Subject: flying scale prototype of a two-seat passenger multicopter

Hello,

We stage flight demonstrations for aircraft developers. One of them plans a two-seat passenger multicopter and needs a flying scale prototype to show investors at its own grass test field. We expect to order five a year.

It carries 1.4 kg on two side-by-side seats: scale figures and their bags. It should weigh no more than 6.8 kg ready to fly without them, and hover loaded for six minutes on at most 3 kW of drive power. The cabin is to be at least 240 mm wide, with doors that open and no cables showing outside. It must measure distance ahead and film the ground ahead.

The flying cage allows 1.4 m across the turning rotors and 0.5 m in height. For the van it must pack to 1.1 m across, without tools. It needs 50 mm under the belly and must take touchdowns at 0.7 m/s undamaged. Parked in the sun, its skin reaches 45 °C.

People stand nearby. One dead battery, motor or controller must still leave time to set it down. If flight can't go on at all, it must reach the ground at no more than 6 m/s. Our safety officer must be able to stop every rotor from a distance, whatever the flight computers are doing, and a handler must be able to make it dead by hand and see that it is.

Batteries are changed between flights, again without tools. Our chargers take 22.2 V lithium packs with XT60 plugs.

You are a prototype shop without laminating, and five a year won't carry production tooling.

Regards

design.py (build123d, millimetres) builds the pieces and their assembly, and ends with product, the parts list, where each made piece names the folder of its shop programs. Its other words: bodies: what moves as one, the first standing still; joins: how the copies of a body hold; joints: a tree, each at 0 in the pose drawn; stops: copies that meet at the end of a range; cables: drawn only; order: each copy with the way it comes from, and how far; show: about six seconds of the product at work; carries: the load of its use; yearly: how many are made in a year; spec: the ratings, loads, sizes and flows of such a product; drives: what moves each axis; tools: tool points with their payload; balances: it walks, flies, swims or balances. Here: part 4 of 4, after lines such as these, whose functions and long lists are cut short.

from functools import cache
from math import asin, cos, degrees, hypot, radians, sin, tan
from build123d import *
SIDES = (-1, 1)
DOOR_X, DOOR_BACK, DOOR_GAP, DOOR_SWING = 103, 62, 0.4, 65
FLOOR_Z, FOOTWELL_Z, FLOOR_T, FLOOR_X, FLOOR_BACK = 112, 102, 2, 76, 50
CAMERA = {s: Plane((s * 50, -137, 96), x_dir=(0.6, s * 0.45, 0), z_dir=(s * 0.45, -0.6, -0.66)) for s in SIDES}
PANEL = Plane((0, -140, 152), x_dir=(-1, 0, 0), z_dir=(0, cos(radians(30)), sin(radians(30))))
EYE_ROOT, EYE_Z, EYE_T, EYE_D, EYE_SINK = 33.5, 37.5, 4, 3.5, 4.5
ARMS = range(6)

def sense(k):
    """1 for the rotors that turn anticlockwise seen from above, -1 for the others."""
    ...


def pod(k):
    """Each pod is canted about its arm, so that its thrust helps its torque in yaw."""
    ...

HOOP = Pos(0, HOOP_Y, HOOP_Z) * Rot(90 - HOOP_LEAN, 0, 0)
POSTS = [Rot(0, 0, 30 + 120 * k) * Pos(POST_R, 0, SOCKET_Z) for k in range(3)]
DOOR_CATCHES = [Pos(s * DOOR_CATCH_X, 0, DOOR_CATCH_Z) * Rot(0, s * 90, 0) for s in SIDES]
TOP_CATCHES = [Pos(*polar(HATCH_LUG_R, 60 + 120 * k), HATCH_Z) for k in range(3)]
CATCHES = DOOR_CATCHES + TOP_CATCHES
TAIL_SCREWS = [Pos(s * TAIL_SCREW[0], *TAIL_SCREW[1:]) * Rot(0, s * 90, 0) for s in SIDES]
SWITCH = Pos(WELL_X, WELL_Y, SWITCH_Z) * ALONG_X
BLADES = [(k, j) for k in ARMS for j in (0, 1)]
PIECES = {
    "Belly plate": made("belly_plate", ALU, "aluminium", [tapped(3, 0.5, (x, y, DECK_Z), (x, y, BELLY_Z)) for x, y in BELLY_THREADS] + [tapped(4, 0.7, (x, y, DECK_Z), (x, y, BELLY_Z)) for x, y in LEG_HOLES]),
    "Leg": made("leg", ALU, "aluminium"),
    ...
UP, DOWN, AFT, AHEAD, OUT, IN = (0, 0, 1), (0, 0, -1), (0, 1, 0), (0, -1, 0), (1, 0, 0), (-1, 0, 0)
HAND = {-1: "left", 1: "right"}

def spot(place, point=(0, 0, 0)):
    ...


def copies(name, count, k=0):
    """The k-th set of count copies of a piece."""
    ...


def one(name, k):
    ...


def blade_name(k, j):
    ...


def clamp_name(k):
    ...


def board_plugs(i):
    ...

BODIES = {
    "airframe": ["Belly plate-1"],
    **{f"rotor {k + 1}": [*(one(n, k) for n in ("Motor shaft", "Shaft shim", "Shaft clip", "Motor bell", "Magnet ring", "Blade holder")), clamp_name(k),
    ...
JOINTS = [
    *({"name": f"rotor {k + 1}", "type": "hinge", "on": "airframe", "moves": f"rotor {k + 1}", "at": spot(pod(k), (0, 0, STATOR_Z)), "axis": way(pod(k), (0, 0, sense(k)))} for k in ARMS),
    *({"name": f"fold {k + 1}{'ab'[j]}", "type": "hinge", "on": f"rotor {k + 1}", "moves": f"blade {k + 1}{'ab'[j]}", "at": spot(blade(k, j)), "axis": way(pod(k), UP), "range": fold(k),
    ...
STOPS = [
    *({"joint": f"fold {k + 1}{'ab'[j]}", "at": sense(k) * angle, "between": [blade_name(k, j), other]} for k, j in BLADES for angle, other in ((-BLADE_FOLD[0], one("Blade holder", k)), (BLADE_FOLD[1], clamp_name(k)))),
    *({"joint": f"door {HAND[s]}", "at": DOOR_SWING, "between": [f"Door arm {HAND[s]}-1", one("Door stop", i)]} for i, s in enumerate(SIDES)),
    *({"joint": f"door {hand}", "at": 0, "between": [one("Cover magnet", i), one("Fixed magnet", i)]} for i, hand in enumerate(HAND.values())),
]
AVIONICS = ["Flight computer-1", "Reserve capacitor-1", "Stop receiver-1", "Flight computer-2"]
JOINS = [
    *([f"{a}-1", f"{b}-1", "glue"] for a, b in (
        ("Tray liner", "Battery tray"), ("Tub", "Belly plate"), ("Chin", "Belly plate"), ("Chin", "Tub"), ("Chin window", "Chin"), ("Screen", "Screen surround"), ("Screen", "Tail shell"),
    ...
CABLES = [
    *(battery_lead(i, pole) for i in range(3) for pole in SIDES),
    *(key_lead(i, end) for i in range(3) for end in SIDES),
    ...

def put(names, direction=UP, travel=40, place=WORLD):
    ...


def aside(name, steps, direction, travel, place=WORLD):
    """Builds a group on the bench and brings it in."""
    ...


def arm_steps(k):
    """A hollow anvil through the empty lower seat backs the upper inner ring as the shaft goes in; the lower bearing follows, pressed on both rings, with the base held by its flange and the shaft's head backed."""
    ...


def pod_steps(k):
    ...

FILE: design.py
def rotor_steps(k):
    """The pins stand in the holder and carry washers and blades until the clamp is on."""
    holder = aside(f"holder {k + 1}", [one("Blade holder", k), put(copies("Pivot pin", 2, k), DOWN, 15, pod(k))], UP, 25, pod(k))
    return holder + [put(names, UP, 25, pod(k)) for names in (copies("Blade spring", 2, k), copies("Lower blade washer", 2, k), [blade_name(k, j) for j in (0, 1)], copies("Upper blade washer", 2, k), clamp_name(k),
                                                              copies("Head screw", 2, k), copies("Pivot screw", 2, k))]


def magnets(name, catches):
    """Each goes into its seat from the face where it meets its mate."""
    return [put(one(name, CATCHES.index(place)), UP if name == "Fixed magnet" else DOWN, 8, place) for place in catches]


def tail_screws(name, travel):
    return [put(one(name, i), UP, travel, place) for i, place in enumerate(TAIL_SCREWS)]


def board_steps(i):
    return aside(f"bank {i + 1}", [one("Bank board", i), put(board_plugs(i), AFT, 10)], AFT, 120)


ORDER = [
    {"put": ["Belly plate-1"]}, put(copies("Leg", 4), DOWN, 20), put(copies("Leg screw", 8), DOWN, 20), put(copies("Foot pad", 4), DOWN, 10),
    *aside("tub", ["Tub-1", *magnets("Fixed magnet", DOOR_CATCHES), *tail_screws("Tail insert", 10), put("Arming switch-1", DOWN, 25, SWITCH), put("Switch nut-1", UP, 25, SWITCH),
                   put(copies("Power socket", 3), DOWN, 25, SWITCH), put(copies("Power socket screw", 6), UP, 35, SWITCH)], UP, 30),
    *aside("floor", ["Floor-1", put(copies("Battery pad", 3), AFT, 145)], UP, 180), put(copies("Floor screw", 4), UP, 60),
    put(copies("Seat", 2), UP, 130), put(copies("Seat screw", 4), DOWN, 70), {"put": copies("Seat belt", 4), "in_place": "threaded"},
    *aside("hoop", ["Front hoop-1", put(copies("Clinch nut", 2), DOWN, 10)], AFT, 220, HOOP), put(copies("Frame washer", 2)), put(copies("Frame screw", 2)),
    *aside("bulkhead", [
        "Bulkhead-1", put(copies("Clinch nut", 2, 1), DOWN, 10), put(copies("Board standoff", 12) + copies("Gate nut", 2), AHEAD, 15), put(copies("Door stop", 2), AFT, 15), put(copies("Grommet", 2), AFT, 10), put("Lead comb-1", AFT, 10),
        put(copies("Hinge screw", 2), AFT, 30), *(put(names, AHEAD, 30) for names in (copies("Hinge washer", 4)[::2], ["Door arm left-1", "Door arm right-1"], copies("Hinge washer", 4)[1::2], copies("Hinge spring", 2), copies("Hinge nut", 2)))], UP, 230),
    put(copies("Frame washer", 2, 1), UP, 140), put(copies("Frame screw", 2, 1), UP, 140),
    *aside("console", ["Console-1", put(copies("Console insert", 2), DOWN, 10), put("Display-1", UP, 10, PANEL.location), put(["Control stick-1", "Compass-1", *copies("Radio antenna", 2)], UP, 10), put("Lidar-1", AHEAD, 10),
                       *(put(one("Camera", i), UP, 10, CAMERA[s].location) for i, s in enumerate(SIDES))], (0, -0.3, 1), 120), put(copies("Console screw", 2), DOWN, 15),
    *aside("chin", ["Chin-1", put("Chin window-1", (0, 1, 1), 60)], AHEAD, 130),
    *aside("screen", ["Screen surround-1", put("Screen-1", AFT, 120)], (0, -0.4, 1), 220),
    put("Tail shell-1", (0, 0.6, 0.8), 160),
    *(step for s, catch in zip(SIDES, DOOR_CATCHES) for step in aside(f"door {HAND[s]}", [f"Door {HAND[s]}-1", *magnets("Cover magnet", [catch])], (s, 0, 0.2), 40)),
    put("Neck ring-1", UP, 20), *aside("roof", ["Roof ring-1", put("Hub pin-1", UP, 10)], UP, 20), put(copies("Roof screw", 4), UP, 20), put("Hub shell-1", UP, 20),
    *aside("hub frame", ["Lower hub plate-1", put(copies("Arm socket", 6), UP, 10), put(copies("Lower socket screw", 24), DOWN, 15), put(copies("Root plug", 6), UP, 25)], UP, 70), put(copies("Plate screw", 3) + copies("Bridle post", 3), UP, 60),
    *(step for k in ARMS for step in arm_steps(k)),
    *aside("upper plate", ["Upper hub plate-1", put(copies("Plate nut", 6), DOWN, 10)], UP, 20), put(copies("Upper socket screw", 12), UP, 20), put(copies("Root screw", 6)), put(copies("Pinch screw", 12)),
    put(copies("Satellite antenna", 2), UP, 20),
    put("Parachute-1", UP, 90), put(copies("Parachute screw", 3), UP, 20), put("Trigger plug-1", UP, 15),
    *aside("lid", ["Hub lid-1", put("Hatch ring-1", UP, 20), *magnets("Fixed magnet", TOP_CATCHES)], UP, 25), put(copies("Lid screw", 3), UP, 20),
    *aside("hatch", ["Hatch-1", *magnets("Cover magnet", TOP_CATCHES)], UP, 20),
    *aside("tray", ["Battery tray-1", put("Tray liner-1", UP, 10)], DOWN, 20), put(copies("Tray screw", 4), DOWN, 15),
    *(step for i in range(3) for step in board_steps(i)), put(copies("Board screw", 12), AFT, 120), put(copies("Damping pad", 4), AFT, 120),
    *(put(one("Flight computer", i), (-s, 4, -1), 130) for i, s in enumerate(SIDES)), put(AVIONICS[1:3], AFT, 120),
    put(copies("Battery bank", 3), AFT, 280), put("Battery gate-1", AFT, 140), put(copies("Gate screw", 2), AFT, 140),
    put("Tail hatch-1", AFT, 130), *tail_screws("Tail screw", 25),
    *(step for k in ARMS for step in pod_steps(k) + rotor_steps(k)),
    put(copies("Power key", 3), UP, 35, SWITCH),
]

DOORS = [f"door {hand}" for hand in HAND.values()]
FOLDS = {f"fold {k + 1}{'ab'[j]}": sense(k) * (80 if j else -80) for k, j in BLADES}

product = {
    "name": "EVTOL, flying scale prototype",
    "yearly": 5,
    "pieces": PIECES,
    "bodies": BODIES,
    "joins": JOINS,
    "joints": JOINTS,
    "stops": STOPS,
    # Direct drive: 0.024 N m an ampere; 15 A lasting, 23 A briefly; 7,500 rpm, at which a rotor lifts 24 N
    "drives": [{"joint": f"rotor {k + 1}", "by": [one("Stator", k), one("Magnet ring", k)], "rated": 0.36, "peak": 0.55, "speed": 45000, "brake": False} for k in ARMS],
    "tools": [{"on": "Floor-1", "at": [0, -40, FLOOR_Z + 20], "payload_kg": 1.4}],  # two people and their bags at this scale, belted to the seats
    "balances": True,
    "carries": [{"on": copies("Seat", 2), "newtons": 14}],
    "cables": CABLES,
    "order": ORDER,
    "show": [
        {"move": {**FOLDS, **dict.fromkeys(DOORS, DOOR_SWING)}, "seconds": 1.2},
        {"move": dict.fromkeys([*FOLDS, *DOORS], 0), "seconds": 1.2},
        {"light": True, "seconds": 0.3},
        {"move": {f"rotor {k + 1}": 2160 for k in ARMS}, "seconds": 3.6, "steady": True},
    ],
    # The canopy opens with up to 800 N, shared by the bridle's three posts
    "spec": {"grams": 6800, "volts": 22.2, "watts": 3000, "run_hours": 0.1,
             "loads": [{"on": one("Bridle post", i), "newtons": 270, "way": list(UP), "at": spot(post, (0, 0, EYE_Z + EYE_D / 2))} for i, post in enumerate(POSTS)]},
}
